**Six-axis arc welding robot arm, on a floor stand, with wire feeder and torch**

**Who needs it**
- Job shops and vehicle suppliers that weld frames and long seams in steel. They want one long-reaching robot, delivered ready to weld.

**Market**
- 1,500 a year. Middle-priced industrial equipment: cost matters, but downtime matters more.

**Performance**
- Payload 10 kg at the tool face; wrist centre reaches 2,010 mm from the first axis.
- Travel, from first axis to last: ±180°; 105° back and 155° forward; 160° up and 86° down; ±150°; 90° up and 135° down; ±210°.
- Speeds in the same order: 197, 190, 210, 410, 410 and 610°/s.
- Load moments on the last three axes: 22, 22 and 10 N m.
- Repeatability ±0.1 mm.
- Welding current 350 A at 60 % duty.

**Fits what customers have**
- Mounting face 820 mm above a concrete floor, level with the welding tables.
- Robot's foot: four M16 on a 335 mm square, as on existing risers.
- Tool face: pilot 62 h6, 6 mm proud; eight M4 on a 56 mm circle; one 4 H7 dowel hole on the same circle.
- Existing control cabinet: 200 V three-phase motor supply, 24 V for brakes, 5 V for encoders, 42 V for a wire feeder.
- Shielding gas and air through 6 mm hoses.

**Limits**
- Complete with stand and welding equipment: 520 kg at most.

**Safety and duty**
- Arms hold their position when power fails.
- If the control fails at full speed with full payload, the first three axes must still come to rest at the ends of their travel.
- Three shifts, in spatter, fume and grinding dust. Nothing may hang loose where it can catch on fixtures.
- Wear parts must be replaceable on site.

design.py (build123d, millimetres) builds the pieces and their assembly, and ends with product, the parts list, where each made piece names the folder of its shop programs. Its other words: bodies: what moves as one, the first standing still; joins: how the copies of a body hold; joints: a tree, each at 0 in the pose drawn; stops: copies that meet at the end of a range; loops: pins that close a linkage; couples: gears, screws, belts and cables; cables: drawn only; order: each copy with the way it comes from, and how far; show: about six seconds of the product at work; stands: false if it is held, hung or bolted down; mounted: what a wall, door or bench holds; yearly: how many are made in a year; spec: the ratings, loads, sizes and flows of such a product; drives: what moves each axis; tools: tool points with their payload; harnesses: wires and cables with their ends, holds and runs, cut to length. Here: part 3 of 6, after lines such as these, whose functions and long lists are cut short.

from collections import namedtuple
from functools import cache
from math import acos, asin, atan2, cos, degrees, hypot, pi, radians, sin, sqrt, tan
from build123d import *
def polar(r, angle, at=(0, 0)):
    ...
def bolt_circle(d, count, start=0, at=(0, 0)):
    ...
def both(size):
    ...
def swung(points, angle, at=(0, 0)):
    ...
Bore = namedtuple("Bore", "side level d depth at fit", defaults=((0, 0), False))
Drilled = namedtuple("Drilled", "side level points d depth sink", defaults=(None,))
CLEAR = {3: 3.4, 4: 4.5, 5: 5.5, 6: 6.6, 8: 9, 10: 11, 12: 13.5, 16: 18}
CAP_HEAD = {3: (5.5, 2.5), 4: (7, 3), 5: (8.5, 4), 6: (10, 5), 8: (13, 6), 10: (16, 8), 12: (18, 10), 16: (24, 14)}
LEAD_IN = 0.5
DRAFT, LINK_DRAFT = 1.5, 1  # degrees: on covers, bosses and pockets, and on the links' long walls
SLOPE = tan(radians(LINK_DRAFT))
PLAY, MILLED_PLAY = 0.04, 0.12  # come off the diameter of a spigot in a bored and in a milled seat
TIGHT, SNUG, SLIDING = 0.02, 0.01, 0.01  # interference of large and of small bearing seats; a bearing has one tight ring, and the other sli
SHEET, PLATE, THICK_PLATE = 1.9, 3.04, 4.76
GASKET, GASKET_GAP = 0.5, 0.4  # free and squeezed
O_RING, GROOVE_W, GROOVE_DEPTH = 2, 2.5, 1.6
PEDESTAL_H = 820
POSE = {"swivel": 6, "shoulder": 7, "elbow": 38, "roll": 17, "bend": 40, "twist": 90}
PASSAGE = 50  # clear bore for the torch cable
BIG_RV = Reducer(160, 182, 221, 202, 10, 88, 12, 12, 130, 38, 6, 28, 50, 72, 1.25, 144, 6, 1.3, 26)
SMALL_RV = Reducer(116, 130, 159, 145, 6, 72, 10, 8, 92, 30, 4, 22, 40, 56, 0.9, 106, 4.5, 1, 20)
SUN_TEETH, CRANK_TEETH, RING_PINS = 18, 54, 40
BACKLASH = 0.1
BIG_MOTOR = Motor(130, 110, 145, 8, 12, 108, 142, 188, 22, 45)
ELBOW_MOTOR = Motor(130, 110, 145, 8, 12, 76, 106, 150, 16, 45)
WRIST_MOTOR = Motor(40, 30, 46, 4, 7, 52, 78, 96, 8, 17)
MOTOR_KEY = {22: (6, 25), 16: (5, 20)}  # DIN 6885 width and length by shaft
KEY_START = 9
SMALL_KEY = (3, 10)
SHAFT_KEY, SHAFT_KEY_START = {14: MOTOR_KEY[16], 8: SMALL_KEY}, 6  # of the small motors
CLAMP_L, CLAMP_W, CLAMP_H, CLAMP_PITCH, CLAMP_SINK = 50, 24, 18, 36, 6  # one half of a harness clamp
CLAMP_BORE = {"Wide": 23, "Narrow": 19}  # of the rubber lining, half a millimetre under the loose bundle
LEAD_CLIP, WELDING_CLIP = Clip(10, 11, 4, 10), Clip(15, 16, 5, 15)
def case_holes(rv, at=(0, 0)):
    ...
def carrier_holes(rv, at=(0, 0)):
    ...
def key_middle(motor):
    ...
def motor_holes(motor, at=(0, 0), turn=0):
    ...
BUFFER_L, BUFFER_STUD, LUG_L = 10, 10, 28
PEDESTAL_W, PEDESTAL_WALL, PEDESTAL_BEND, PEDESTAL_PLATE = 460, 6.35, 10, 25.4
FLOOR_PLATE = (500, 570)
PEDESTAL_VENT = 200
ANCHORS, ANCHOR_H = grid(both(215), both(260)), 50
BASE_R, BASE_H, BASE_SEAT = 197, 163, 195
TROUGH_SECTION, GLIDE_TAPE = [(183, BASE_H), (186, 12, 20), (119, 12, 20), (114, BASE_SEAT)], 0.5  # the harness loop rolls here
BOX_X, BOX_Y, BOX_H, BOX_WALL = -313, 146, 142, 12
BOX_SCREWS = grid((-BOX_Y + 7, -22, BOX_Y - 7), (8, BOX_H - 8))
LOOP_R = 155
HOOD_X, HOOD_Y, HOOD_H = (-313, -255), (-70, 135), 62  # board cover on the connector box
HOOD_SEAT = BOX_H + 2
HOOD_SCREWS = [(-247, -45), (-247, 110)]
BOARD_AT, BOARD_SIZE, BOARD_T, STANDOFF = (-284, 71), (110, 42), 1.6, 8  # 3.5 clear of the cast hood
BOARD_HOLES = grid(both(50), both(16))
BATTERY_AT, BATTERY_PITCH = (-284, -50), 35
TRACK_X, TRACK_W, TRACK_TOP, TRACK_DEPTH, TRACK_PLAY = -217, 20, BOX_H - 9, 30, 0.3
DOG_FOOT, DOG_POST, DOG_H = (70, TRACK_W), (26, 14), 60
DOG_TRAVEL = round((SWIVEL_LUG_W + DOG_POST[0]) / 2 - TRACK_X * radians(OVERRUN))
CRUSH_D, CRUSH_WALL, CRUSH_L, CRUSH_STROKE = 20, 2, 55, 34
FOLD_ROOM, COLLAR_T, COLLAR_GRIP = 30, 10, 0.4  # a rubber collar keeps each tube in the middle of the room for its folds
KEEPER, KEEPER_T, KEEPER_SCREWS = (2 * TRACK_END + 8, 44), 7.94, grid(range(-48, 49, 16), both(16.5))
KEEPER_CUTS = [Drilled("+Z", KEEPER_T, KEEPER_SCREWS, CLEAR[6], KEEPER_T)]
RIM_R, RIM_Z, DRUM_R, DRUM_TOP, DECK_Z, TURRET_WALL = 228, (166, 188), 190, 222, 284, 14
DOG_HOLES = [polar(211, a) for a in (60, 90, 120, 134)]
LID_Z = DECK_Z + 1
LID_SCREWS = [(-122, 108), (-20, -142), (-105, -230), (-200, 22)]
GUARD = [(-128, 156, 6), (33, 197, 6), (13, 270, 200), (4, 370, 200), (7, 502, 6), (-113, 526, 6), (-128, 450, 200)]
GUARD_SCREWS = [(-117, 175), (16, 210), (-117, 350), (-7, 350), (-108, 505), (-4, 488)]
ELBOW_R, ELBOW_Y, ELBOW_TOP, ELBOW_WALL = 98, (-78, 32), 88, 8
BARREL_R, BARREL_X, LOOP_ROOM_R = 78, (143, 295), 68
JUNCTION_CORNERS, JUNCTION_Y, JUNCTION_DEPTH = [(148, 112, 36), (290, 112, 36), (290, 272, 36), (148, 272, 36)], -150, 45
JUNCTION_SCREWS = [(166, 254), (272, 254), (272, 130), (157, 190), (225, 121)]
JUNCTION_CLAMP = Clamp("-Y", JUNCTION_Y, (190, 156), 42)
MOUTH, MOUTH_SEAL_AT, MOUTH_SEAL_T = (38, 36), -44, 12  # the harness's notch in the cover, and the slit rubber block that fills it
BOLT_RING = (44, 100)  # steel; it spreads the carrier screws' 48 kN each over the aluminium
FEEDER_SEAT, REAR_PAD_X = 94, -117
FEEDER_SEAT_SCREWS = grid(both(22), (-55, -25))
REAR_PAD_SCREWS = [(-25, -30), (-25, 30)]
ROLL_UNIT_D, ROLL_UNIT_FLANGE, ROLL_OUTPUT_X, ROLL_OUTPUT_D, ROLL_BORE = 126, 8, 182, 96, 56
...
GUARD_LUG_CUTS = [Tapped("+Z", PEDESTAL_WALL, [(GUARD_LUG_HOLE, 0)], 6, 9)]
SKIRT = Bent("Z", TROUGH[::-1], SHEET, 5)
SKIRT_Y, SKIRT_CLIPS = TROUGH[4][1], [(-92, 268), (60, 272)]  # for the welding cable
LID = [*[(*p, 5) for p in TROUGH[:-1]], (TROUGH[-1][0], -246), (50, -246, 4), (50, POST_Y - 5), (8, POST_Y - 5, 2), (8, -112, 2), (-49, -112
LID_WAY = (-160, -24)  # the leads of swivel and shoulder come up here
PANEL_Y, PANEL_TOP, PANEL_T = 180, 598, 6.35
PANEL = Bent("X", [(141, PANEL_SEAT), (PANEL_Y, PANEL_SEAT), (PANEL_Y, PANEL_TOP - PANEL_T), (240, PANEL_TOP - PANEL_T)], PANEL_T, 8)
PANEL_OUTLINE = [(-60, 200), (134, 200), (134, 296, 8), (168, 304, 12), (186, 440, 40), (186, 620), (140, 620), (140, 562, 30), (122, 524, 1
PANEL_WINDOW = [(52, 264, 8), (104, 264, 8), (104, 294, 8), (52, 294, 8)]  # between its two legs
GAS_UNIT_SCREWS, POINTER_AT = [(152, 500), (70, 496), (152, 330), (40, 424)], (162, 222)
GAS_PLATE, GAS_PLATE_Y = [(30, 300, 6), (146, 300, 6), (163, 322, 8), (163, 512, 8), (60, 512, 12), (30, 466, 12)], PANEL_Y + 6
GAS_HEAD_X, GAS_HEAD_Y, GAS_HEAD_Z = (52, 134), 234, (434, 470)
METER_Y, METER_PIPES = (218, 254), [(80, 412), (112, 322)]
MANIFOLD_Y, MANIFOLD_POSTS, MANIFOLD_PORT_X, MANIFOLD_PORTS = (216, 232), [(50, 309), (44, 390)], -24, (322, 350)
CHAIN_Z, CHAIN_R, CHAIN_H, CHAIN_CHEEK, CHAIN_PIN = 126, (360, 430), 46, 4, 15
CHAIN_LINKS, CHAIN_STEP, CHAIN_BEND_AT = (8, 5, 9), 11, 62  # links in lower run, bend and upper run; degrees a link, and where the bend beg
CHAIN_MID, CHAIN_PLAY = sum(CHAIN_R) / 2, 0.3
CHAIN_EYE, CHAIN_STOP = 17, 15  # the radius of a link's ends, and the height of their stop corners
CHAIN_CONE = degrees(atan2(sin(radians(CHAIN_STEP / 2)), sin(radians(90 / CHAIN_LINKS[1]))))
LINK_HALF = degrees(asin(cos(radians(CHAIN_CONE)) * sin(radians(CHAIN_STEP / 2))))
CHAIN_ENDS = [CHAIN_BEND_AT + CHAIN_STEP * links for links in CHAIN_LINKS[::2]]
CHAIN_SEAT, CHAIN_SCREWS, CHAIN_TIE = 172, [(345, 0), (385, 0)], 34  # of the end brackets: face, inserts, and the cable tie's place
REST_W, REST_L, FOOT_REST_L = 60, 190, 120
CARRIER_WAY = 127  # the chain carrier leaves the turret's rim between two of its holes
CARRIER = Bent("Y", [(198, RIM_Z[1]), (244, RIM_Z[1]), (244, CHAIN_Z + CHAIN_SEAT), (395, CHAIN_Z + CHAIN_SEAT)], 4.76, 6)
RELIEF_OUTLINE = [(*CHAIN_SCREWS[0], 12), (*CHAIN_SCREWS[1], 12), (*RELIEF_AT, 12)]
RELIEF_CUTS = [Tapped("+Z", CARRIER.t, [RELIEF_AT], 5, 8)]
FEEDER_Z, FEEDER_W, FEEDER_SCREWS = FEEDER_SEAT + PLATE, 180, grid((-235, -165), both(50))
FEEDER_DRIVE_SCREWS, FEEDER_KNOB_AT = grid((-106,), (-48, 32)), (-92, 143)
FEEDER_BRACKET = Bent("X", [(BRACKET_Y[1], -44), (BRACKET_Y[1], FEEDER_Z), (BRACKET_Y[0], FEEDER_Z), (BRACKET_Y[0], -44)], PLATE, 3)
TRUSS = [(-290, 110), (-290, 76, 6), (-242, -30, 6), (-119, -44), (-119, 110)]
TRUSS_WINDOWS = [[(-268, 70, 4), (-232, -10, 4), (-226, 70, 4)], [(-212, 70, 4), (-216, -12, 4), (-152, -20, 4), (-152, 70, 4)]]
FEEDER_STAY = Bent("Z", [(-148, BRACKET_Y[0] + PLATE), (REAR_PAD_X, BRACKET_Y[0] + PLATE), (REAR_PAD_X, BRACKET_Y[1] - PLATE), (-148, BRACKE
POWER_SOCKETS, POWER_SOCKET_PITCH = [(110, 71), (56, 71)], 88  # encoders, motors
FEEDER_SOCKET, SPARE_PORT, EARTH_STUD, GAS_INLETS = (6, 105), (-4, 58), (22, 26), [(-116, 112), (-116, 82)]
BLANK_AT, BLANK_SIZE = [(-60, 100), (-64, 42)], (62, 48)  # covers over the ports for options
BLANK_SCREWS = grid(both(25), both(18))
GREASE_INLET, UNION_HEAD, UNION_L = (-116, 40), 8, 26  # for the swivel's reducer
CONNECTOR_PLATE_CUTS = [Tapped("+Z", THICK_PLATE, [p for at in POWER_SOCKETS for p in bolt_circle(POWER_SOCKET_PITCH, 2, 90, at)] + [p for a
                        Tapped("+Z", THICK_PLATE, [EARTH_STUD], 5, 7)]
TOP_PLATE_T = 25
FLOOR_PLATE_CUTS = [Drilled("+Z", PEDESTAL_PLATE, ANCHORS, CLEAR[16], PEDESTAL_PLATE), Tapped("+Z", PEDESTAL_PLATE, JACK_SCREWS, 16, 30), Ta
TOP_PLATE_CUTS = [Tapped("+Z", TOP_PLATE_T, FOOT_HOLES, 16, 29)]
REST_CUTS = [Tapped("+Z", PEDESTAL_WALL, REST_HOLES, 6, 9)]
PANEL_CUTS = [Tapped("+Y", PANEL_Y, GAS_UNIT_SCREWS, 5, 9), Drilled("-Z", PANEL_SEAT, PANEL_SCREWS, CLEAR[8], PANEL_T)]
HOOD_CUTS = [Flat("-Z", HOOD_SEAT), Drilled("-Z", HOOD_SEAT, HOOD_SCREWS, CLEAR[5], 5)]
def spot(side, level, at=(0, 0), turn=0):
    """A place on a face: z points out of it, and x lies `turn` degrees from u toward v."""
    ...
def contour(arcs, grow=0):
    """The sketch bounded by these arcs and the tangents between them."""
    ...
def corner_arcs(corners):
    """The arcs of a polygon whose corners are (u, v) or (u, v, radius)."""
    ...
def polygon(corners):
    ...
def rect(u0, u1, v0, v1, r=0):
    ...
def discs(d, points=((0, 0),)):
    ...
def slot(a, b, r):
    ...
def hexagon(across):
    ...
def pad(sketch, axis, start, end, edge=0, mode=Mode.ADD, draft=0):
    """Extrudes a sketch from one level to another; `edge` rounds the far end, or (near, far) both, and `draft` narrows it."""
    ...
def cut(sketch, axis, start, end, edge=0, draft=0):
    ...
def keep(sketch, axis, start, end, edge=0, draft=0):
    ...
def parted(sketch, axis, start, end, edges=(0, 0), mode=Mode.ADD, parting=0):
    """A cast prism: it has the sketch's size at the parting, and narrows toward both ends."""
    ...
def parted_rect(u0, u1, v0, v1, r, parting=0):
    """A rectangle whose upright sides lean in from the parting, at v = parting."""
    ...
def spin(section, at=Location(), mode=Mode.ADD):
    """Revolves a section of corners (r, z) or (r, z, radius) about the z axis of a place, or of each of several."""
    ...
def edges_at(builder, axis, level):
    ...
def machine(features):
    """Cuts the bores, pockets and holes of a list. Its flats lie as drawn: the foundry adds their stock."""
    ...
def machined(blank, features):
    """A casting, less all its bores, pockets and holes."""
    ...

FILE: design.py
def fork_casting():
    """It parts in the middle plane."""
    right, left = FORK_GAP
    with BuildSketch() as opening:
        with Locations((-118, (left + right) / 2)):
            Ellipse(88, (left - right) / 2)
            Rectangle(220, left - right, align=(Align.MIN, Align.CENTER))
    with BuildPart() as motor_room:
        parted(polygon(FORK_ROOM), "Y", BELT_SEAT[0] + 8, BELT_SEAT[1] - 8)
        cut(discs(PASSAGE + 14), "X", FORK_X, -200)
    with BuildPart() as fork:
        parted(contour(FORK_SIDE, SLOPE * FORK_Y[1]), "Y", *FORK_Y)
        spin([(0, FORK_X), (BARREL_R, FORK_X), (BARREL_R, FORK_X + 14, 4), (30, FORK_X + 58), (0, FORK_X + 58)], spot("+X", 0))
        keep(rect(-400, 100, -100, 120), "Y", *FORK_Y)
        cut(opening.sketch, "Z", -100, 120)
        pad(discs(BEND_BOSS_D), "Y", right - 2, BEND_BOSS_Y, 2, draft=DRAFT)
        pad(discs(14, FORK_TOP_SCREWS), "Z", FORK_TOP_Z - 8, FORK_TOP_Z)
        pad(slot(*INDEX_SCREWS, 6.5), "X", INDEX_X - 10, INDEX_X)
        cut(contour(FORK_SIDE, -FORK_RIM), "Y", FORK_Y[1], BELT_FLOOR[1], draft=DRAFT)
        add(motor_room.part, mode=Mode.SUBTRACT)
        for k, face in enumerate(FORK_Y):
            cut(contour(plate_seat(k, 24, 22, 4)), "Y", 0.7 * face, face, draft=LINK_DRAFT)
        cut(discs(PASSAGE + 4), "X", FORK_X, -150)
        cut(slot(LEAD_WAY, (LEAD_WAY[0] - 2, 24), 10), "X", FORK_X, FORK_X + 36, 6)
    return fork.part


def make_fork():
    return machined(fork_casting(), FORK_CUTS + FORK_JIG_CUTS)


def fork_cover_casting(k):
    way = (-1, 1)[k]
    face, top = FORK_COVER_SEAT[k], FORK_WIDTH[k]
    with BuildPart() as cover:
        pad(contour(FORK_SIDE), "Y", face, top, 6, draft=DRAFT)
        cut(contour(FORK_SIDE, -FORK_RIM - 1), "Y", face, top - way * COVER_WALL, 3, DRAFT)
    return cover.part


def make_right_fork_cover():
    return machined(fork_cover_casting(0), FORK_COVER_CUTS[0])


def make_left_fork_cover():
    return machined(fork_cover_casting(1), FORK_COVER_CUTS[1])


def head_outline():
    """Top and bottom fall away from the middle plane, right out to the screws' lobes."""
    with BuildSketch() as head:
        Circle(HEAD_R)
        add(parted_rect(*both(HEAD_W / 2), *both(HEAD_W / 2), 0), rotation=90, mode=Mode.INTERSECT)
        for y, z in HEAD_SCREWS:
            add(contour([(y, z, 8), (y / 2, z, 9)]))
        fillet([v for v in head.vertices() if min(abs(v.X), abs(v.Y)) > 30 and abs(hypot(v.X, v.Y) - HEAD_R) < 0.01], 8)
    return head.sketch


def ear_outline(grow=0):
    return contour([(0, 0, WRIST_EAR_R), (GEAR_COVER_X - 8, 12 - WRIST_EAR_R, 8), (GEAR_COVER_X - 8, WRIST_EAR_R - 12, 8)], grow)


def wrist_casting():
    """It parts in the middle plane."""
    with BuildPart() as wrist:
        pad(head_outline(), "X", *HEAD_X)
        spin([(0, HEAD_X[0] - 4), (48, HEAD_X[0] - 4), (82, HEAD_X[0] + 26), (82, HEAD_X[1]), (0, HEAD_X[1])], spot("+X", 0), Mode.INTERSECT)
        parted(ear_outline(WRIST_FLARE), "Y", WRIST_Y[0] - 2.5, WRIST_Y[1])
        cut(rect(-70, 90, -80, 80), "Y", WRIST_Y[1], HEAD_W)
        cut(rect(-70, WRIST_SLOT[1], *both(WRIST_SLOT[0]), 8), "Z", -80, 80)
        cut(discs(PASSAGE), "X", 0, HEAD_X[1])
    return wrist.part


def make_wrist_body():
    return machined(wrist_casting(), WRIST_CUTS + WRIST_JIG_CUTS)


def gear_cover_casting():
    with BuildPart() as cover:
        pad(ear_outline(), "Y", WRIST_Y[1], GEAR_COVER_Y, draft=DRAFT)
    return cover.part


def make_gear_cover():
    return machined(gear_cover_casting(), GEAR_COVER_CUTS)


def cap_casting():
    with BuildPart() as cap:
        pad(head_outline(), "X", HEAD_X[1], CAP_X, draft=DRAFT)
        cut(discs(TWIST_SEAL[0] - 4), "X", HEAD_X[1], CAP_X)
    return cap.part


def make_wrist_cap():
    return machined(cap_casting(), CAP_CUTS)


def hood_casting():
    with BuildPart() as hood:
        pad(rect(*HOOD_X, *HOOD_Y, 7), "Z", HOOD_SEAT, HOOD_SEAT + HOOD_H, 5, draft=DRAFT)
        for x, y in HOOD_SCREWS:
            pad(slot((x, y), (x - 12, y), 7), "Z", HOOD_SEAT, HOOD_SEAT + 5, draft=DRAFT)
        cut(rect(HOOD_X[0] + 4, HOOD_X[1] - 4, HOOD_Y[0] + 4, HOOD_Y[1] - 4, 4), "Z", HOOD_SEAT, HOOD_SEAT + HOOD_H - 4, 2, DRAFT)
    return hood.part


def make_board_hood():
    return machined(hood_casting(), HOOD_CUTS)


# ---------------------------------------------------------------- turned pieces and gears


def turned_line(steps, way):
    """The corners (r, z) along a row of steps, with a chamfer on each edge that stands out; way is 1 outside and -1 inside."""
    line = []
    for k, (d, start, end) in enumerate(steps):
        for near, z, inward in ((k - 1, start, 1), (k + 1, end, -1)):
            rise = way * (d - steps[near][0]) / 2 if 0 <= near < len(steps) else 9
            edge = LEAD_IN if d > 20 else 0.3
            corner = [(d / 2 - way * edge, z), (d / 2, z + inward * edge)] if rise > edge else [(d / 2, z)]
            line += corner[::inward]
    return line


def turn(piece):
    outside = turned_line(piece.outside, 1)
    spin(outside + (turned_line(piece.inside, -1) or [(0, outside[0][1]), (0, outside[-1][1])])[::-1])


def turned(piece, features=()):
    with BuildPart() as part:
        turn(piece)
        machine(features)
    return part.part


def tooth_half(module, teeth, r):
    """Half the angle that an involute tooth of 20 degrees spans at radius r."""
    base = module * teeth / 2 * cos(radians(20))
    pressure = acos(min(base / r, 1))
    return degrees((pi * module / 2 - BACKLASH / 2) / (module * teeth) + tan(radians(20)) - radians(20) - tan(pressure) + pressure)


def gear_outline(module, teeth, first=0):
    root, tip, base = module * (teeth / 2 - 1.25), module * (teeth / 2 + 1), module * teeth / 2 * cos(radians(20))
    foot = max(root, base)
    rising, falling = ([polar(r, first + way * tooth_half(module, teeth, r)) for r in (root, foot, module * teeth / 2, tip)] for way in (-1, 1))
    with BuildLine() as tooth:
        for flank in (rising, falling):
            ThreePointArc(*flank[1:])
            if base > root:
                Line(*flank[:2])
        ThreePointArc(rising[-1], polar(tip, first), falling[-1])
        Line(falling[0], polar(root, first + 360 / teeth - tooth_half(module, teeth, root)))
    return Face(Wire([edge.rotate(Axis.Z, 360 * k / teeth) for k in range(teeth) for edge in tooth.edges()]))


def cut_teeth(module, teeth, start, end):
    with BuildPart() as gaps:
        pad(discs(module * (teeth + 6)), "Z", start, end)
        cut(gear_outline(module, teeth), "Z", start, end)
    add(gaps.part, mode=Mode.SUBTRACT)


def keyway_top(shaft, width):
    return shaft / 2 + {3: 1.4, 5: 2.3, 6: 2.8}[width]  # DIN 6885


def keyway(bore, key, start, end):
    cut(rect(0, keyway_top(bore, key[0]), *both(key[0] / 2)), "Z", start, end)


def keyseat(shaft, key, middle):
    width, length = key
    cut(slot(*bolt_circle(length - width, 2, 90, (0, middle)), width / 2), "X", key_floor(shaft, width), shaft / 2 + 0.5)


def input_gear(steps, rv, motor):
    width, length = MOTOR_KEY[motor.shaft]
    with BuildPart() as gear:
        turn(Turned(steps.outside, []))
        machine([Bore("-Z", start, d, end - start, fit=d == motor.shaft) for d, start, end in steps.inside])
        cut_teeth(rv.module, SUN_TEETH, *steps.outside[-1][1:])
        cut(rect(0, keyway_top(motor.shaft, width), *both(width / 2)), "Z", 0, KEY_START + length + 1)
    return gear.part


def make_large_input_gear():
    return input_gear(BIG_INPUT, BIG_RV, BIG_MOTOR)


def make_small_input_gear():
    return input_gear(SMALL_INPUT, SMALL_RV, ELBOW_MOTOR)


def make_twist_shaft():
    with BuildPart() as shaft:
        turn(TWIST_SHAFT)
        cut_teeth(SPUR_MODULE, SPUR_TEETH[0], *SPUR_Y)
        keyseat(PULLEY_BORE, SMALL_KEY, BELT_SEAT[1] + PULLEY_KEY_AT)
    return shaft.part

def make_twist_wheel():
    with BuildPart() as wheel:
        turn(TWIST_WHEEL)
        cut_teeth(SPUR_MODULE, SPUR_TEETH[1], *SPUR_Y)
        keyway(PINION_BEARING[0], WHEEL_KEY, GEAR_ROOM_Y, WRIST_Y[1])
    return wheel.part


def make_motor_base():
    return turned(MOTOR_BASE, MOTOR_BASE_CUTS + SWIVEL_VENT_WAY)


def make_roll_shaft():
    return turned(ROLL_SHAFT, ROLL_SHAFT_CUTS)


def make_trunnion():
    with BuildPart() as trunnion:
        turn(TRUNNION)
        spin(ring(0, *CIRCLIP_GROOVE), mode=Mode.SUBTRACT)
        machine(TRUNNION_CUTS)
    return trunnion.part


def make_tool_flange():
    return turned(TOOL_FLANGE, TOOL_FLANGE_CUTS)


def make_cable_liner():
    return turned(LINER)


def make_bearing_sleeve():
    with BuildPart() as sleeve:
        turn(BEARING_SLEEVE)
        spin(ring(0, *SLEEVE_GROOVE), mode=Mode.SUBTRACT)
    return sleeve.part


def make_pilot_ring():
    return turned(PILOT_RING)


def make_torch_adapter():
    return turned(TORCH_ADAPTER, TORCH_ADAPTER_CUTS)


def make_reference_pin():
    return turned(POINTER, POINTER_CUTS)


# ---------------------------------------------------------------- plate and sheet


def bent_section(sheet):
    ways = [degrees(atan2(b[1] - a[1], b[0] - a[0])) for a, b in zip(sheet.path, sheet.path[1:])]
    right, left = [], []
    for corner, come, go in zip(sheet.path, ways[:1] + ways, ways + ways[-1:]):
        angle = (go - come + 180) % 360 - 180
        right.append((*corner, sheet.r + sheet.t * (angle > 0) if angle else 0))
        left.append((*polar(sheet.t / cos(radians(angle / 2)), come + angle / 2 + 90, corner), sheet.r + sheet.t * (angle < 0) if angle else 0))
    return polygon(right + left[::-1])


def flat_piece(outline, t, *openings, features=()):
    with BuildPart() as piece:
        pad(outline, "Z", 0, t)
        for opening in openings:
            cut(opening, "Z", 0, t)
        machine(features)
    return piece.part


def centred(size, r):
    return rect(*both(size[0] / 2), *both(size[1] / 2), r)


def make_floor_plate():
    return flat_piece(centred(FLOOR_PLATE, 15), PEDESTAL_PLATE, discs(PEDESTAL_VENT), features=FLOOR_PLATE_CUTS)


def make_top_plate():
    return flat_piece(centred((PEDESTAL_W,) * 2, PEDESTAL_BEND + PEDESTAL_WALL), TOP_PLATE_T, discs(PEDESTAL_VENT), features=TOP_PLATE_CUTS)


def make_pedestal_shell():
    with BuildPart() as shell:
        pad(bent_section(SHELL), "Z", PEDESTAL_PLATE, PEDESTAL_H - TOP_PLATE_T)
    return shell.part


def make_floor_duct():
    with BuildPart() as duct:
        pad(bent_section(FLOOR_DUCT), "X", *FLOOR_DUCT_X)
        cut(Pos(*FLOOR_DUCT_HOLE) * contour(FLOOR_DUCT_SLOT), "Z", 30, 90)
        cut(discs(CLEAR[6], FLOOR_DUCT_SCREWS), "Z", 30, 90)
        cut(rect(0, FLOOR_PLATE[0] / 2 + 2, *both(FLOOR_PLATE[1] / 2)), "Z", 0, PEDESTAL_PLATE)
    return duct.part


def rest_outline(length):
    return polygon([(0, -REST_W / 2), (length, -REST_W / 2, 10), (length, REST_W / 2, 10), (0, REST_W / 2)])


def make_chain_rest():
    return flat_piece(rest_outline(REST_L), PEDESTAL_WALL)


def make_chain_anchor():
    return flat_piece(rest_outline(FOOT_REST_L), PEDESTAL_WALL, features=REST_CUTS)


def make_guard_lug():
    return flat_piece(polygon([(0, -15), (40, -15, 6), (40, 15, 6), (0, 15)]), PEDESTAL_WALL, features=GUARD_LUG_CUTS)


def make_cable_guard():
    with BuildPart() as guard:
        pad(bent_section(CABLE_GUARD), "Z", 60, 850)
        keep(polygon(CABLE_GUARD_SIDE), "Y", -230, 160)
        cut(discs(CLEAR[6], CABLE_GUARD_SCREWS), "Y", -230, 160)
    return guard.part


def make_chain_carrier():
    with BuildPart() as carrier:
        pad(bent_section(CARRIER), "Y", -40, 210)
        keep(polygon([(190, -38), (305, -38, 10), (362, 150, 10), (362, 200, 10), (284, 200, 10), (270, 38, 10), (190, 38)]), "Z", 100, 400)
        cut(discs(CLEAR[12], swung(DOG_HOLES[2:], -CARRIER_WAY)), "Z", 100, 400)
        cut(discs(CLEAR[6], swung(CHAIN_SCREWS, CHAIN_ENDS[1] - CARRIER_WAY - POSE["swivel"])), "Z", 100, 400)
    return carrier.part


def make_relief_arm():
    return flat_piece(contour(RELIEF_OUTLINE), CARRIER.t, discs(CLEAR[6], CHAIN_SCREWS), features=RELIEF_CUTS)


def socket_screws(at):
    return bolt_circle(POWER_SOCKET_PITCH, 2, 90, at)


def make_connector_plate():
    windows = [rect(y - 15, y + 15, z - 35, z + 35, 3) for y, z in POWER_SOCKETS]
    return flat_piece(rect(*both(BOX_Y), 1, BOX_H, 6), THICK_PLATE, discs(CLEAR[5], BOX_SCREWS), *windows, discs(25.4, [FEEDER_SOCKET, SPARE_PORT]), discs(17, [*GAS_INLETS, GREASE_INLET]), discs(34, BLANK_AT), features=CONNECTOR_PLATE_CUTS)


def make_connector_gasket():
    return flat_piece(rect(*both(BOX_Y), 1, BOX_H, 6), GASKET, discs(CLEAR[5], BOX_SCREWS), rect(*both(BOX_Y - 14), 14, BOX_H - 14, 12))


def make_blanking_plate():
    return flat_piece(centred(BLANK_SIZE, 5), SHEET, discs(CLEAR[4], BLANK_SCREWS))


def make_cable_skirt():
    with BuildPart() as skirt:
        pad(bent_section(SKIRT), "Z", DRUM_TOP + 0.5, LID_Z + SHEET)
        cut(discs(CLEAR[5], SKIRT_CLIPS), "Y", SKIRT_Y, SKIRT_Y - SHEET)
    return skirt.part


def make_cable_lid():
    return flat_piece(polygon(LID), SHEET, discs(CLEAR[6], LID_SCREWS), discs(40, [LID_WAY]))


def make_service_panel():
    with BuildPart() as panel:
        pad(bent_section(PANEL), "X", -100, 200)
        keep(polygon(PANEL_OUTLINE), "Y", 100, 300)
        cut(polygon(PANEL_WINDOW), "Y", 100, 300)
        cut(discs(CLEAR[6], [POINTER_AT]), "Z", 580, 620)
        machine(PANEL_CUTS)
    return panel.part


def make_harness_guard():
    return flat_piece(polygon(GUARD), SHEET, discs(CLEAR[5], GUARD_SCREWS))


def make_duct_cover():
    return flat_piece(slot((DUCT_X[0], 0), (DUCT_X[1], 0), DUCT_R), SHEET, discs(CLEAR[4], DUCT_SCREWS))


def make_duct_gasket():
    ends = [(x, 0) for x in DUCT_X]
    return flat_piece(slot(*ends, DUCT_R), GASKET, slot(*ends, DUCT_R - 13), discs(CLEAR[4], DUCT_SCREWS))


def make_junction_gasket():
    rim = corner_arcs(JUNCTION_CORNERS)
    with BuildPart() as gasket:
        pad(contour(rim), "Z", 0, GASKET)
        cut(contour(rim, -ELBOW_WALL), "Z", 0, GASKET)
        pad(discs(15, JUNCTION_SCREWS), "Z", 0, GASKET)
        cut(discs(CLEAR[5], JUNCTION_SCREWS), "Z", 0, GASKET)
        cut(slot(JUNCTION_CLAMP.at, polar(-90, JUNCTION_CLAMP.way, JUNCTION_CLAMP.at), MOUTH[0] / 2), "Z", 0, GASKET)
    return gasket.part


def make_mouth_seal():
    """It is slit from its hole to its foot, and goes on over the harness; the slit has no width"""
    half, top = MOUTH[0] / 2 + 0.8, MOUTH[1] + GASKET_GAP + 1.5
    return flat_piece(polygon([(-half, 0), (half, 0), (half, top, 8), (-half, top, 8)]), MOUTH_SEAL_T, discs(CLAMP_BORE["Narrow"], [(0, CLAMP_H)]))


def make_fork_gasket():
    return flat_piece(contour(FORK_SIDE), GASKET, contour(FORK_SIDE, -FORK_RIM), discs(CLEAR[4], FORK_COVER_SCREWS))


def make_motor_plate():
    slots = [slot((u - BELT_TAKE_UP / 2, v), (u + BELT_TAKE_UP / 2, v), CLEAR[4] / 2) for u, v in MOTOR_PLATE_SLOTS]
    return flat_piece(centred(MOTOR_PLATE, 5), PLATE, discs(WRIST_MOTOR.pilot + 0.3), discs(CLEAR[4], motor_holes(WRIST_MOTOR)), *slots)


def make_feeder_bracket():
    with BuildPart() as bracket:
        pad(bent_section(FEEDER_BRACKET), "X", -300, 0)
        keep(polygon(TRUSS), "Y", -100, 100)
        pad(polygon([(-125, -68), (36, -68, 8), (36, -12, 8), (-60, 60, 20), (-125, 60)]), "Z", FEEDER_SEAT, FEEDER_Z)  # tongue on the elbow's pad
        for window in TRUSS_WINDOWS:
            cut(polygon(window), "Y", -100, 100)
        cut(discs(CLEAR[8], FEEDER_SEAT_SCREWS), "Z", FEEDER_SEAT, FEEDER_Z)
        cut(discs(CLEAR[6], FEEDER_SCREWS + FEEDER_DRIVE_SCREWS), "Z", FEEDER_SEAT, FEEDER_Z)
    return bracket.part


def make_feeder_stay():
    with BuildPart() as stay:
        pad(bent_section(FEEDER_STAY), "Z", -42, 44)
        cut(discs(CLEAR[8], REAR_PAD_SCREWS), "X", REAR_PAD_X - PLATE, REAR_PAD_X)
    return stay.part


def make_bolt_ring():
    return flat_piece(discs(BOLT_RING[1]), THICK_PLATE, discs(BOLT_RING[0]), discs(CLEAR[SMALL_RV.carrier_screw], carrier_holes(SMALL_RV)))


def make_swivel_dog():
    with BuildPart() as dog:
        pad(centred(DOG_FOOT, 0), "Z", 0, TRACK_DEPTH)
        pad(centred(DOG_POST, 2), "Z", TRACK_DEPTH, DOG_H)
    return dog.part


def make_dog_keeper():
    return flat_piece(centred(KEEPER, 10), KEEPER_T, centred((DOG_POST[0] + 2 * (DOG_TRAVEL + CRUSH_STROKE), DOG_POST[1] + 0.8), 2), features=KEEPER_CUTS)


def make_crush_tube():
    return flat_piece(discs(CRUSH_D), CRUSH_L, discs(CRUSH_D - 2 * CRUSH_WALL))


def make_tube_collar():
    return flat_piece(centred((FOLD_ROOM + COLLAR_GRIP, TRACK_DEPTH), 2), COLLAR_T, discs(CRUSH_D - COLLAR_GRIP))


def make_encoder_board():
    return flat_piece(centred(BOARD_SIZE, 0), BOARD_T, discs(3.2, BOARD_HOLES))


# ---------------------------------------------------------------- standard parts


def ring(inner, outer, start, end):
    return [(inner / 2, start), (outer / 2, start), (outer / 2, end), (inner / 2, end)]


def spun(section):
    with BuildPart() as part:
        spin(section)
    return part.part


@cache
def make_screw(d, length):
    head, key = CAP_HEAD[d]
    with BuildPart() as screw:
        spin([(0, -length), (d / 2 - 0.4, -length), (d / 2, 0.4 - length), (d / 2, 0), (head / 2, 0), (head / 2, 0.9 * d), (0.45 * head, d), (0, d)])
        cut(hexagon(key), "Z", 0.45 * d, d)
    return screw.part


@cache
def make_button_screw(d, length):
    with BuildPart() as screw:
        spin([(0, -length), (d / 2 - 0.4, -length), (d / 2, 0.4 - length), (d / 2, 0), (0.95 * d, 0), (0.95 * d, 0.22 * d, 0.3 * d), (0.42 * d, 0.55 * d), (0, 0.55 * d)])
        cut(hexagon({3: 2, 4: 2.5, 5: 3, 6: 4}[d]), "Z", 0.2 * d, d)
    return screw.part


def make_set_screw(d, length):
    with BuildPart() as screw:
        turn(Turned([(d, -length, 0)], []))
        cut(hexagon(d / 2), "Z", -length / 2, 0)
    return screw.part


def make_dowel(d, length):
    return turned(Turned([(d, 0, length)], []))


def make_key(width, length):
    with BuildPart() as key:
        with BuildSketch():
            SlotOverall(length, width)
        extrude(amount=width)
        chamfer(edges_at(key, "Z", 0) + edges_at(key, "Z", width), 0.3 if width > 4 else 0.2)
    return key.part


def key_floor(shaft, width):
    return shaft / 2 - {3: 1.8, 5: 3, 6: 3.5}[width]


def make_o_ring(bore):
    with BuildPart() as o_ring:
        Torus((bore + O_RING) / 2, O_RING / 2)
    return o_ring.part


def make_race(size, outer):
    """One ring of a rolling bearing; the rolling elements are drawn as a ridge on the outer ring"""
    d, D, b = size
    mid, ridge = d / 2 + 0.2 * (D - d) + 0.05 * outer, 0.07 * (D - d)
    seat = (D if outer else d) / 2
    return spun([(seat, 0, 0.3), (seat, b, 0.3), (mid, b), (mid, b / 2 + ridge), (mid - ridge, b / 2), (mid, b / 2 - ridge), (mid, 0)])


def make_crossed_roller_ring(outer):
    """The row of rollers is a ridge on the inner ring, and runs in the V of the split outer one."""
    d, D, b = TWIST_BEARING
    r, half, edge = TWIST_ROLLERS[0] / 2, TWIST_ROLLERS[1] * 0.707, 0.05 * b
    low, high = b / 2 - half, b / 2 + half
    if outer:
        seam = [(D / 2 - u, b / 2 + v) for u, v in ((0, -0.26), (0.4, -0.26), (0.4, 0.26), (0, 0.26))]
        return spun([(r + 0.25, 0), (D / 2 - edge, 0), (D / 2, edge), *seam, (D / 2, b - edge), (D / 2 - edge, b), (r + 0.25, b), (r + 0.25, high), (r + 0.25 + half, b / 2), (r + 0.25, low)])
    return spun([(d / 2 + edge, 0), (r - 0.25, 0), (r - 0.25, low), (r, low), (r + half, b / 2), (r, high), (r - 0.25, high), (r - 0.25, b), (d / 2 + edge, b), (d / 2, b - edge), (d / 2, edge)])


def make_lip_seal(size):
    """The air side lies on z = 0."""
    r, R, b = size[0] / 2, size[1] / 2, size[2]
    return spun([(r + u * (R - r), v * b) for u, v in ((0.93, 0), (1, 0.1), (1, 1), (0.75, 1), (0.75, 0.3), (0.35, 0.3), (0.35, 0.9), (0.2, 0.9), (0, 0.7), (0.2, 0.3), (0.2, 0))])


def make_grease_nipple():
    with BuildPart() as nipple:
        spin([(0, -5.5), (2.4, -5.5), (3, -4.9), (3, 3), (2.45, 4.4), (2.45, 5.8), (3.25, 6.8), (3.25, 7.9), (1.6, 10.5), (1, 10.5), (1, 10), (0.8, 10), (0.45, 10.4), (0, 10.5)])
        pad(polygon(bolt_circle(7 / cos(pi / 6), 6, 30)), "Z", 0, 3)
        cut(discs(2.5), "Z", -5.5, 3)
    return nipple.part


def make_buffer(d):
    return spun([(0, -BUFFER_STUD), (3, -BUFFER_STUD), (3, 0), (d / 2, 0), (d / 2, BUFFER_L, 1.5), (0, BUFFER_L)])


def make_grommet(hole, wall, bore):
    r = hole / 2
    return spun([(bore / 2, -3, 1), (r + 3, -3, 1), (r + 3, 0), (r, 0), (r, wall), (r + 3, wall), (r + 3, wall + 3, 1), (bore / 2, wall + 3, 1)])


def make_oval_grommet():
    with BuildPart() as grommet:
        pad(contour(FLOOR_DUCT_SLOT), "Z", 0, THICK_PLATE)
        pad(contour(FLOOR_DUCT_SLOT, 3), "Z", 0, -3, 1)
        pad(contour(FLOOR_DUCT_SLOT, 3), "Z", THICK_PLATE, THICK_PLATE + 3, 1)
        cut(contour(FLOOR_DUCT_SLOT, -3), "Z", -3, THICK_PLATE + 3)
    return grommet.part


def make_nut(d, across_flats, height):
    corner, edge = across_flats / sqrt(3), 0.1 * height
    with BuildPart() as nut:
        spin([(d / 2, 0), (across_flats / 2 - 0.1, 0), (corner + 0.1, edge), (corner + 0.1, height - edge), (across_flats / 2 - 0.1, height), (d / 2, height)])
        keep(hexagon(across_flats), "Z", 0, height)
    return nut.part


def make_washer(bore, outside, t):
    return spun(ring(bore, outside, 0, t))


def make_circlip():
    """As it sits in its groove."""
    d = CIRCLIP_GROOVE[0]
    return flat_piece(discs(d), 1, discs(d - 3.6, [(0.4, 0)]), rect(0, d, -2.5, 2.5))


def make_anchor():
    """It goes on 125 into the concrete; only what stands over the floor is drawn"""
    return turned(Turned([(16, 0, ANCHOR_H)], []))


def make_clamp_half(bore):
    """The harness runs along x in the face z = CLAMP_H."""
    with BuildPart() as half:
        pad(centred((CLAMP_W, CLAMP_L), 3), "Z", 0, CLAMP_H)
        spin([(0, -13), (bore / 2 + 2, -13), (bore / 2, -8), (bore / 2, 8), (bore / 2 + 2, 13), (0, 13)], spot("+X", 0, (0, CLAMP_H)), Mode.SUBTRACT)
        machine([Drilled("-Z", 0, bolt_circle(CLAMP_PITCH, 2, 90), CLEAR[6], CLAMP_H, (11, CLAMP_SINK))])
    return half.part


def make_lead_bush(bore, d):
    r, R = bore / 2, d / 2
    return spun([(r, -BUSH_L, 1), (R, -BUSH_L, 1), (R, 0), (R + 2, 0), (R + 2, 3, 1), (r, 3, 1)])


def make_p_clip(size):
    """The leads run along x, beside the screw."""
    eye, half = [(-size.reach, size.d / 2 + 1)], size.width / 2
    with BuildPart() as clip:
        pad(discs(size.d + 2, eye), "X", -half, half)
        pad(polygon([(-half, -size.reach), (half, -size.reach), (half, size.screw + 1, 4), (-half, size.screw + 1, 4)]), "Z", 0, 2)
        cut(discs(size.d, eye), "X", -half, half)
        cut(discs(CLEAR[size.screw]), "Z", 0, 2)
    return clip.part


def make_glide_tape():
    """Strips side by side on the trough's floor and walls, drawn as one"""
    inner = [(r + GLIDE_TAPE * (1 if r < LOOP_R else -1), z + GLIDE_TAPE, *(c - GLIDE_TAPE for c in corner)) for r, z, *corner in TROUGH_SECTION]
    with BuildPart() as tape:
        spin(TROUGH_SECTION + inner[::-1])
        keep(polygon([(0, 0), *(polar(400, angle) for angle in (-120, -30, 60, 158))]), "Z", 0, BASE_H - 3)
    return tape.part


def make_standoff(d, height, stud):
    with BuildPart() as standoff:
        pad(hexagon(CAP_HEAD[d][0]), "Z", 0, height)
        pad(discs(d), "Z", 0, -stud)
        cut(discs(d), "Z", height, height - 2 * d)
    return standoff.part


def make_battery():
    with BuildPart() as battery:
        pad(centred((42, 24), 3), "Z", 0, 2)
        pad(centred((26, 18), 8), "Z", 2, 54, 2)
        cut(discs(CLEAR[3], bolt_circle(BATTERY_PITCH, 2)), "Z", 0, 2)
    return battery.part


def make_power_socket(contacts):
    with BuildPart() as socket:
        pad(polygon([(0, -56, 10), (21, -38, 6), (21, 38, 6), (0, 56, 10), (-21, 38, 6), (-21, -38, 6)]), "Z", 0, 4)
        pad(centred((36, 76), 6), "Z", 4, 24)
        pad(centred((29, 69), 3), "Z", 0, -14)
        cut(centred((30, 70), 3), "Z", 24, 22)
        for d, points in contacts:
            cut(discs(d, points), "Z", 22, 14)
        cut(discs(CLEAR[4], socket_screws((0, 0))), "Z", 0, 4)
    return socket.part


def make_bulkhead(thread, head, bore, passage=0):
    with BuildPart() as fitting:
        turn(Turned([(thread, -16, 0), (head - 3, 0, 16)], []))
        pad(hexagon(head), "Z", 0, 6)
        cut(discs(bore), "Z", 16, 14)
        if passage:
            cut(discs(passage), "Z", 14, -16)
    return fitting.part


def make_grease_union():
    """The nipple screws into its head, and a cap nut grips the hose on its inner end."""
    with BuildPart() as union:
        turn(Turned([(10, -18, -14), (16.66, -14, 0)], []))
        pad(hexagon(22), "Z", 0, UNION_HEAD)
        pad(hexagon(12), "Z", -17, -UNION_L)
        cut(discs(6), "Z", UNION_HEAD, 0)
        cut(discs(4), "Z", 0, -UNION_L)
    return union.part


def make_lock_nut(thread, head):
    return flat_piece(hexagon(head), 5, discs(thread))


# ---------------------------------------------------------------- motors: the flange's face is z = 0, the shaft points to -z


def motor_outline(motor, notched):
    half, notch = motor.side / 2, motor.pcd / sqrt(8) - CAP_HEAD[motor.screw][0] / 2 - 1
    corner = [(half, notch - 1, 1), (notch, notch, motor.screw / 2), (notch - 1, half, 1)] if notched else [(half, half, 0.11 * motor.side)]
    return polygon([(*swung([c[:2]], 90 * k)[0], c[2]) for k in range(4) for c in corner])


def pilot_height(motor):
    return 5 if motor.shaft in MOTOR_KEY else 2.5


def power_socket_at(motor):
    return motor.side / 2 + 14, 0, motor.stator - 16


def encoder_socket_at(motor):
    return 0.35 * motor.side + 12, 0, (motor.brake + motor.length) / 2


def make_stator(motor):
    with BuildPart() as stator:
        pad(motor_outline(motor, False), "Z", 0, motor.flange)
        pad(motor_outline(motor, True), "Z", motor.flange, motor.stator)
        turn(Turned([(motor.pilot - PLAY, -pilot_height(motor), 1)], []))
        if motor.shaft in MOTOR_KEY:
            x, _, z = power_socket_at(motor)
            pad(rect(-15, 15, z - 15, z + 15, 3), "X", motor.side / 2 - 1, motor.side / 2 + 4)
            pad(discs(23, [(0, z)]), "X", motor.side / 2, x)
        cut(discs(motor.shaft + 6.05), "Z", -9, motor.stator)
        cut(discs(0.5 * motor.side + 1), "Z", motor.flange + 4, motor.stator)  # air gap
        cut(discs(motor.screw if motor is WRIST_MOTOR else CLEAR[motor.screw], motor_holes(motor)), "Z", 0, motor.flange)
    return stator.part


def make_brake(motor):
    with BuildPart() as brake:
        pad(motor_outline(motor, True), "Z", motor.stator, motor.brake, (0.6, 0.9))
        cut(discs(motor.shaft + 0.05), "Z", motor.stator, motor.brake)
        cut(discs(0.6 * motor.side + 2), "Z", motor.brake - 10.3, motor.brake - 5.7)  # room of the friction disc
    return brake.part


def make_encoder(motor):
    with BuildPart() as encoder:
        if motor.shaft in MOTOR_KEY:
            pad(polygon([(*p, 12) for p in bolt_circle(0.76 * motor.side, 8, 22.5)]), "Z", motor.brake, motor.length, 6)
            pad(discs(0.82 * motor.side), "Z", motor.brake, motor.brake + 10, 2)
            x, _, z = encoder_socket_at(motor)
            pad(discs(14, [(0, z)]), "X", x - 16, x)
        else:
            pad(discs(motor.side - 2), "Z", motor.brake, motor.length, 2)
        cut(discs(0.4 * motor.side + 2), "Z", motor.brake, motor.brake + 10)  # room of the code disc
    return encoder.part


def make_rotor(motor):
    r, magnets, brake, code = motor.shaft / 2, 0.25 * motor.side, 0.3 * motor.side, 0.2 * motor.side
    shoulder = -pilot_height(motor) - 1
    with BuildPart() as rotor:
        spin([(0, -motor.shaft_l), (r - 0.5, -motor.shaft_l), (r - TIGHT / 2, 0.5 - motor.shaft_l), (r - TIGHT / 2, shoulder), (r + 3, shoulder), (r + 3, motor.flange + 4.1),
              (magnets, motor.flange + 4.1), (magnets, motor.stator - 0.1), (r, motor.stator - 0.1), (r, motor.brake - 10), (brake, motor.brake - 10), (brake, motor.brake - 6),
              (r, motor.brake - 6), (r, motor.brake + 5), (code, motor.brake + 5), (code, motor.brake + 7), (0, motor.brake + 7)])
        if motor.shaft in MOTOR_KEY:
            width, length = MOTOR_KEY[motor.shaft]
            cut(slot((0, -KEY_START - width / 2), (0, width / 2 - KEY_START - length), width / 2), "X", key_floor(motor.shaft, width), r)
            cut(discs(width), "Z", -motor.shaft_l, 18 - motor.shaft_l)
        else:
            keyseat(motor.shaft, SHAFT_KEY[motor.shaft], -key_middle(motor))
    return rotor.part


# ---------------------------------------------------------------- reducers


def crank_radius(rv):
    return rv.module * (SUN_TEETH + CRANK_TEETH) / 2


def disc_levels(rv):
    """The thickness of a cycloid disc, and the z of each one's lower face."""
    t = (rv.flange_to - rv.flange_from - 1.4) / 2
    return t, (-rv.flange_from - 0.2 - t, 0.2 - rv.flange_to)


def main_bearing(rv):
    return rv.carrier - 16, rv.carrier + 4, rv.flange_from - rv.pilot - 10


def main_seal(rv):
    return rv.carrier - 1.2, rv.carrier + 9, 6


def make_rv_case(rv):
    top, bearing = -rv.pilot - 2, main_bearing(rv)[1]
    with BuildPart() as case:
        turn(Turned([(rv.body - PLAY, -rv.length, -rv.flange_to), (rv.flange, -rv.flange_to, -rv.flange_from), (rv.body, -rv.flange_from, top)],
                    [(bearing, -rv.length, -rv.flange_to), (rv.pin_circle, -rv.flange_to, -rv.flange_from), (bearing, -rv.flange_from, top - 6), (main_seal(rv)[1], top - 6, top)]))
        pad(discs(rv.pin, bolt_circle(rv.pin_circle, RING_PINS)), "Z", 1 - rv.flange_to, -rv.flange_from - 1)
        cut(discs(CLEAR[rv.case_screw], case_holes(rv)), "Z", -rv.flange_to, -rv.flange_from)
    return case.part


def make_rv_carrier(rv):
    seat, _, width = main_bearing(rv)
    with BuildPart() as carrier:
        turn(Turned([(seat, -rv.flange_from, width - rv.flange_from), (rv.carrier - PLAY, width - rv.flange_from, 0)], [(rv.bore, -rv.flange_from, 0)]))
        turn(Turned([(seat + 6, -rv.length, -rv.flange_to - width), (seat, -rv.flange_to - width, -rv.flange_to)], [(rv.bore, -rv.length, -rv.flange_to)]))
        pad(discs(rv.cam - 2 * rv.throw - 1, bolt_circle(2 * crank_radius(rv), 3, 60)), "Z", -rv.flange_to, -rv.flange_from)  # pillars through the discs
        cut(discs(rv.cam - 8, bolt_circle(2 * crank_radius(rv), 3)), "Z", -rv.length, 4 - rv.flange_from)
        cut(discs(rv.carrier_screw, carrier_holes(rv)), "Z", 0, 6 - rv.flange_from)
        spin(ring(rv.face_ring, rv.face_ring + 2 * GROOVE_W, -GROOVE_DEPTH, 0), mode=Mode.SUBTRACT)
    return carrier.part


def make_rv_crank(rv):
    t, levels = disc_levels(rv)
    with BuildPart() as crank:
        pad(gear_outline(rv.module, CRANK_TEETH, 180 / CRANK_TEETH), "Z", -rv.length - 2, -rv.length - 12)
        pad(discs(rv.cam - 8.05), "Z", -rv.length - 2, 3.9 - rv.flange_from)
        for z, way in zip(levels, (1, -1)):
            pad(discs(rv.cam - 0.05, [(way * rv.throw, 0)]), "Z", z, z + t)
    return crank.part

def make_rv_disc(rv):
    def flank(angle):
        """The path of a ring pin as the disc sees it, less the pin's radius."""
        centre = Vector(*polar(rv.pin_circle / 2, angle)) - Vector(*polar(rv.throw, RING_PINS * angle))
        normal = Vector(*polar(rv.pin_circle / 2, angle)) - Vector(*polar(rv.throw * RING_PINS, RING_PINS * angle))
        return centre - normal.normalized() * (rv.pin / 2 + BACKLASH)

    lobes, t = RING_PINS - 1, disc_levels(rv)[0]
    with BuildPart() as disc:
        with BuildSketch():
            with BuildLine():
                for k in range(lobes):
                    for a, b, c in ((-0.12, 0, 0.12), (0.12, 0.2, 0.3), (0.3, 0.5, 0.7), (0.7, 0.8, 0.88)):
                        ThreePointArc(*(flank(360 * (k + f) / lobes) for f in (a, b, c)))
            make_face()
            Circle(rv.bore / 2 + 2, mode=Mode.SUBTRACT)
            with PolarLocations(crank_radius(rv), 6):
                Circle(rv.cam / 2, mode=Mode.SUBTRACT)
        extrude(amount=t)
    return disc.part


def make_roll_reducer_housing():
    """Circular spline, input bearing seat and the output bearing's outer ring; z is the elbow's x"""
    rear = GEAR_CASE_X[1]
    return turned(Turned([(GEAR_CASE_PILOT - PLAY, rear - 3, rear), (2 * BARREL_R, rear, BARREL_X[0]), (ROLL_UNIT_D - PLAY, BARREL_X[0], 180)],
                         [(WAVE_HUB + 0.05, rear - 3, 142), (101.7, 142, 156), (106, 156, 168), (ROLL_OUTPUT_D + 0.05, 168, 180)]),
                  [Drilled("+Z", BARREL_X[0], ROLL_CASE_SCREWS, CLEAR[5], ROLL_UNIT_FLANGE)])


def make_roll_flexspline():
    gland = LINER_SEAL[0] / 2 + GROOVE_DEPTH
    with BuildPart() as cup:
        spin([(50, 143), (50.8, 143), (50.8, 167.9), (ROLL_OUTPUT_D / 2, 167.9), (ROLL_OUTPUT_D / 2, ROLL_OUTPUT_X), (ROLL_SHAFT_D / 2, ROLL_OUTPUT_X),
              (ROLL_SHAFT_D / 2, ROLL_OUTPUT_X - 4), (gland, ROLL_OUTPUT_X - 4), (gland, LINER_GLAND), (ROLL_BORE / 2, LINER_GLAND), (ROLL_BORE / 2, 166), (50, 166)])
        cut(discs(6, ROLL_OUTPUT_SCREWS), "Z", ROLL_OUTPUT_X, ROLL_OUTPUT_X - 11)
    return cup.part


def make_roll_wave_generator():
    with BuildPart() as generator:
        turn(Turned([(WAVE_HUB, 116, 142.1), (99.9, 142.1, 155)], [(ROLL_BORE, 116, 155)]))
        keyseat(WAVE_HUB, SMALL_KEY, BEVEL_X + BEVEL_HUBS[1][3])
    return generator.part


def make_bend_reducer_housing():
    """z = 0 is the seat under the flange; the output looks toward -z"""
    flange, t = BEND_FLANGE[0], BEND_FLANGE[1] / 2
    with BuildPart() as housing:
        turn(Turned([(BEND_UNIT_D - PLAY, -26, 0), (flange, 0, t)], [(BEND_OUTPUT_D + 0.02, -26, -18), (55, -18, -10), (51.3, -10, t)]))
        machine([Drilled("+Z", t, bolt_circle(BEND_UNIT_PCD, 6), CLEAR[4], t)])
        spin(ring(0, 3, -18, 1), Pos(0, BEND_PORT_R - 1, t) * Rot(-15, 0, 0), Mode.SUBTRACT)  # from the inlet
        cut(slot((0, -20), (0, -BEND_PORT_R), 2), "Z", t, t - 2)  # to the vent
    return housing.part


def make_bend_reducer_cover():
    """It carries the input shaft's sealed bearing and the grease ports, and lies on the unit's own gasket"""
    flange, t = BEND_FLANGE
    with BuildPart() as cover:
        turn(Turned([(51.3 - PLAY, -1, t / 2), (flange, t / 2, t)], [(15.05, -1, t)]))
        machine([Drilled("+Z", t, bolt_circle(BEND_UNIT_PCD, 6), CLEAR[4], t)])
        pad(discs(12, BEND_PORTS.points), "Z", t, BEND_PORT_TOP)
        cut(discs(BEND_PORTS.d, BEND_PORTS.points), "Z", t / 2, BEND_PORT_TOP)
        cut(slot((0, -20), (0, -BEND_PORT_R), 2), "Z", t / 2, -1)
    return cover.part


def make_bend_flexspline():
    face, r = BELT_SEAT[0] - BEND_OUTPUT_Y, (BEND_OUTPUT_D - PLAY) / 2
    with BuildPart() as cup:
        spin([(25, -2), (25.6, -2), (25.6, -17.9), (r, -17.9), (r, face + 0.5), (r - 0.5, face), (0, face), (0, -17), (25, -17)])
        cut(discs(CLEAR[5], BEND_OUTPUT_SCREWS), "Z", face, -17)
        spin(ring(BEND_FACE_RING, BEND_FACE_RING + 2 * GROOVE_W, face, face + GROOVE_DEPTH), mode=Mode.SUBTRACT)
    return cup.part


def make_bend_wave_generator():
    end = PULLEY_OFF + PULLEY_HUB + PULLEY_W
    with BuildPart() as generator:
        turn(Turned([(49.9, -9, -1.1), (15, -1.1, PULLEY_OFF), (PULLEY_BORE - TIGHT, PULLEY_OFF, end)], []))
        keyseat(PULLEY_BORE, SMALL_KEY, PULLEY_KEY_AT)
    return generator.part


def bevel_teeth(pair, k):
    """The teeth of pinion (0) or wheel (1), and the corners (r, z) of the rim under them from toe to heel. The cone's apex is the origin, and the gear lies along +z."""
    teeth, cone, shift = pair.teeth[k], atan2(pair.teeth[k], pair.teeth[1 - k]), pair.shift * (1 - 2 * k)
    slant = pair.module * hypot(*pair.teeth) / 2
    virtual, toe = teeth / cos(cone), 1 - pair.face / slant

    def heel(height, part=1):
        rise = pair.module * (height + shift)
        return part * (slant * sin(cone) + rise * cos(cone)), part * (slant * cos(cone) - rise * sin(cone))

    flank = []
    for height in (-1.5, -0.5, 0.25, 1):
        r = pair.module * (virtual / 2 + height + shift)
        flank.append((heel(height), r * (radians(tooth_half(pair.module, virtual, r)) + 2 * shift * tan(radians(20)) / virtual) - BACKLASH * (pair.module - 1)))
    outline = [Vector(r, w, z) for (r, z), w in flank] + [Vector(r, -w, z) for (r, z), w in flank[::-1]]
    with BuildPart() as tooth:
        loft([Face(Wire.make_polygon([p * f for p in outline])) for f in (0.995, toe + 0.005)], ruled=True)
    return [Rot(0, 0, 360 * n / teeth) * tooth.part for n in range(teeth)], [heel(-2.5, toe), heel(-1.25, toe), heel(-1.25), heel(-2.5)]


def make_bevel_gear(k):
    """Pinion (0) or wheel (1) of the roll drive"""
    (teeth, rim), (bore, hub, end, screw) = bevel_teeth(ROLL_BEVELS, k), BEVEL_HUBS[k]
    with BuildPart() as gear:
        spin([(bore / 2, rim[0][1]), *rim, (hub / 2, rim[-1][1] + 1 + k), (hub / 2, end), (bore / 2, end)])
        add(teeth)
        if k:
            cut(discs(WAVE_HUB), "Z", 26, end)
            keyway(WAVE_HUB, SMALL_KEY, 26, end)
        else:
            keyway(bore, SHAFT_KEY[bore], 0, end)
        cut(discs(4, [(0, screw)]), "X", 0, hub)
    return gear.part


def make_twist_pinion():
    """It is cut on its shaft; z is the wrist's y"""
    (teeth, rim), shaft, shoulder = bevel_teeth(TWIST_BEVELS, 0), PINION_BEARING[0], GEAR_ROOM_Y - PINION_BEARING[2]
    with BuildPart() as pinion:
        turn(Turned([(shaft + 3, shoulder - 1.2, shoulder), (shaft + SNUG, shoulder, WRIST_Y[1] + COVER_BEARING[2])], []))
        spin([(0, rim[1][1]), *rim[1:3], (rim[2][0], shoulder), (0, shoulder)])
        add(teeth)
        keyseat(shaft, WHEEL_KEY, sum(SPUR_Y) / 2)
    return pinion.part


def make_ring_gear():
    """z runs along the tool's axis from the pinion's"""
    (teeth, rim), r, back = bevel_teeth(TWIST_BEVELS, 1), TWIST_BEARING[0] / 2 - TIGHT, TWIST_BEARING_X - PINION_AT[0]
    with BuildPart() as gear:
        spin([(r, rim[0][1]), *rim, (rim[-1][0], back - 12), (35, back - 11), (35, back), (r, back)])
        add(teeth)
        cut(discs(4, [(0, RING_SET_SCREW)]), "X", -40, 40)
    return gear.part


def make_pulley(k):
    """Keyed; a set screw between the teeth bears on the key"""
    tip = PULLEY_R[k] - 0.38
    with BuildPart() as pulley:
        with BuildSketch(Plane.XY.offset(PULLEY_HUB + 1)):
            Circle(tip)
            with PolarLocations(tip - 0.3, PULLEY_TEETH[k]):
                Circle(1, mode=Mode.SUBTRACT)
        extrude(amount=PULLEY_W - 2)
        for z in (PULLEY_HUB, PULLEY_HUB + PULLEY_W - 1):
            pad(discs(2 * tip + 4.5), "Z", z, z + 1)
        pad(discs(14), "Z", 0, PULLEY_HUB)
        cut(discs(PULLEY_BORE), "Z", 0, PULLEY_HUB + PULLEY_W)
        keyway(PULLEY_BORE, SMALL_KEY, 0, PULLEY_HUB + PULLEY_W)
        cut(discs(4, [(0, PULLEY_HUB + PULLEY_W / 2)]), "X", 0, 30)
    return pulley.part


def make_belt(k):
    """Its back and cords; the teeth aren't drawn"""
    wheels = [(0, 0, PULLEY_R[1]), (belt_centres(BELT_TEETH[k]), 0, PULLEY_R[0])]
    return flat_piece(contour(wheels, 0.8), BELT_W, contour(wheels, -0.38))


# ---------------------------------------------------------------- welding equipment


def chain_pins(swivel=0):
    lower, bend, _ = CHAIN_LINKS
    out, rise = polar(1, CHAIN_CONE)
    pins = []
    for k in range(sum(CHAIN_LINKS) + 1):
        links = k - lower + swivel / 2 / CHAIN_STEP
        bent = min(max(links, 0), bend)
        z, y = polar(-rise, 180 * bent / bend)
        pins.append(Vector(out, y, z).rotate(Axis.Z, CHAIN_BEND_AT + swivel / 2 + CHAIN_STEP * abs(links - bent)))
    return pins


def chain_angles(swivel=0):
    """How far each link is turned against the one before it, and the first against its bracket."""
    pins = chain_pins(swivel)
    normals = [a.cross(b) for a, b in zip([pins[0].rotate(Axis.Z, CHAIN_STEP), *pins], pins)]
    return [degrees(atan2(a.cross(b).dot(pin), a.dot(b))) for a, b, pin in zip(normals, normals[1:], pins)]


def chain_cheeks(fork):
    """Where the two cheeks of a link's end lie along its pin: a fork takes the tongues of the link before it."""
    inset = 0 if fork else CHAIN_CHEEK + CHAIN_PLAY
    return [sorted(r + way * (inset + t) for t in (0, CHAIN_CHEEK)) for r, way in zip(CHAIN_R, (1, -1))]


def make_chain_link():
    """The origin lies where its pins point, and z points out of the loop."""
    half = CHAIN_H / 2

    def cheek(span, way, start, end):
        return swung([(r, way * v) for r, v in ((span[0], start), (span[1], start), (span[1], end), (span[0], end))], -way * LINK_HALF)

    with BuildPart() as link:
        for fork, tongue in zip(chain_cheeks(True), chain_cheeks(False)):
            web = min(fork + tongue), max(fork + tongue)
            pad(polygon(cheek(web, 1, CHAIN_EYE + 1, 0)[:2] + cheek(web, -1, 0, CHAIN_EYE + 1)[2:]), "Z", -half, half)
            for span, way in ((fork, 1), (tongue, -1)):
                pin = Rot(0, 0, -way * LINK_HALF) * spot("+X", 0)
                pad(polygon(cheek(span, way, 0, CHAIN_EYE + 1)), "Z", -half, half)
                pad(polygon(cheek(span, way, -CHAIN_EYE, 0)), "Z", 0, CHAIN_STOP)  # in a run, this corner bears on the next link
                spin(ring(0, 2 * CHAIN_EYE - 1, *span), pin)
                spin(ring(0, CHAIN_PIN + CHAIN_PLAY * (way < 0), *span), pin, Mode.SUBTRACT)
        for way in (-1, 1):
            pad(rect(CHAIN_R[0] + 8, CHAIN_R[1] - 6, -6, 6), "Z", way * half, way * (half - 5))
            pad(rect(CHAIN_R[0] + 12, CHAIN_R[1] - 12, -24, 24, 3), "Z", way * half, way * (half - 5))
        pad(rect(CHAIN_MID - 16, CHAIN_MID + 16, -3, 3), "Z", -half, half)  # a split separator guides the cable
        cut(discs(WELDING_CLIP.d + 1, [(CHAIN_MID, 0)]), "Y", -3, 3)
    return link.part


def make_chain_bracket(fork):
    """The moving end has the fork; the fixed one has the tongues, and lies upside down."""
    back, pin = CHAIN_H / 2 + 10, Rot(0, -CHAIN_CONE, 0) * spot("+X", 0)

    def leaning(r0, r1, v0, v1):
        return polygon(swung([(r0, v0), (r1, v0), (r1, v1), (r0, v1)], CHAIN_CONE))

    with BuildPart() as bracket:
        pad(leaning(*CHAIN_R, back, 80), "Y", -14, 14)
        for span in chain_cheeks(fork):
            pad(leaning(*span, 0, back), "Y", -14, 14)
            spin(ring(0, 27, *span), pin)
        if not fork:  # finger for the cable tie
            pad(leaning(CHAIN_MID - 6, CHAIN_MID + 6, WELDING_CLIP.d / 2, back), "Y", -6, -14)
            pad(leaning(CHAIN_MID - 6, CHAIN_MID + 6, WELDING_CLIP.d / 2, WELDING_CLIP.d / 2 + 4), "Y", -6, -CHAIN_TIE - 8)
        keep(discs(3 * CHAIN_R[1]), "Z", 0, CHAIN_SEAT)
        spin(ring(0, CHAIN_PIN + CHAIN_PLAY * (not fork), CHAIN_R[0] - 1, CHAIN_R[1] + 1), pin, Mode.SUBTRACT)
        cut(discs(6, CHAIN_SCREWS), "Z", CHAIN_SEAT, CHAIN_SEAT - 13)
    return bracket.part


def make_chain_pin():
    return spun([(0, -2 * CHAIN_CHEEK - CHAIN_PLAY), (CHAIN_PIN / 2, -2 * CHAIN_CHEEK - CHAIN_PLAY), (CHAIN_PIN / 2, 1.5, 1), (0, 1.5)])


def fluted(d, flutes, at=(0, 0)):
    """The outline of a knob or hand nut."""
    with BuildSketch() as sketch:
        add(discs(d, [at]))
        add(discs(2 * d / flutes, bolt_circle(d + d / flutes, flutes, at=at)), mode=Mode.SUBTRACT)
    return sketch.sketch


def make_gas_block():
    """The gas unit is drawn in the turret's frame: a back plate with the shut-off's housing, the riser and the regulator's head."""
    with BuildPart() as block:
        pad(polygon(GAS_PLATE), "Y", PANEL_Y, GAS_PLATE_Y, 1.5)
        pad(rect(98, 140, 308, 378, 5), "Y", GAS_PLATE_Y, GAS_PLATE_Y + 16, 3)
        cut(rect(106, 133, 336, 371, 3), "Y", GAS_PLATE_Y + 16, GAS_PLATE_Y + 13)
        pad(rect(62, 102, 366, GAS_HEAD_Z[0] + 8, 8), "Y", GAS_PLATE_Y, GAS_PLATE_Y + 22, 6)
        pad(rect(*GAS_HEAD_X, PANEL_Y + 1, GAS_HEAD_Y, 10), "Z", *GAS_HEAD_Z[::-1], 4)
        pad(discs(12, METER_PIPES), "Y", GAS_PLATE_Y, METER_Y[0])
        pad(discs(12, MANIFOLD_POSTS), "Y", GAS_PLATE_Y, MANIFOLD_Y[0])
        cut(discs(CLEAR[5], GAS_UNIT_SCREWS), "Y", PANEL_Y, GAS_PLATE_Y)
    return block.part
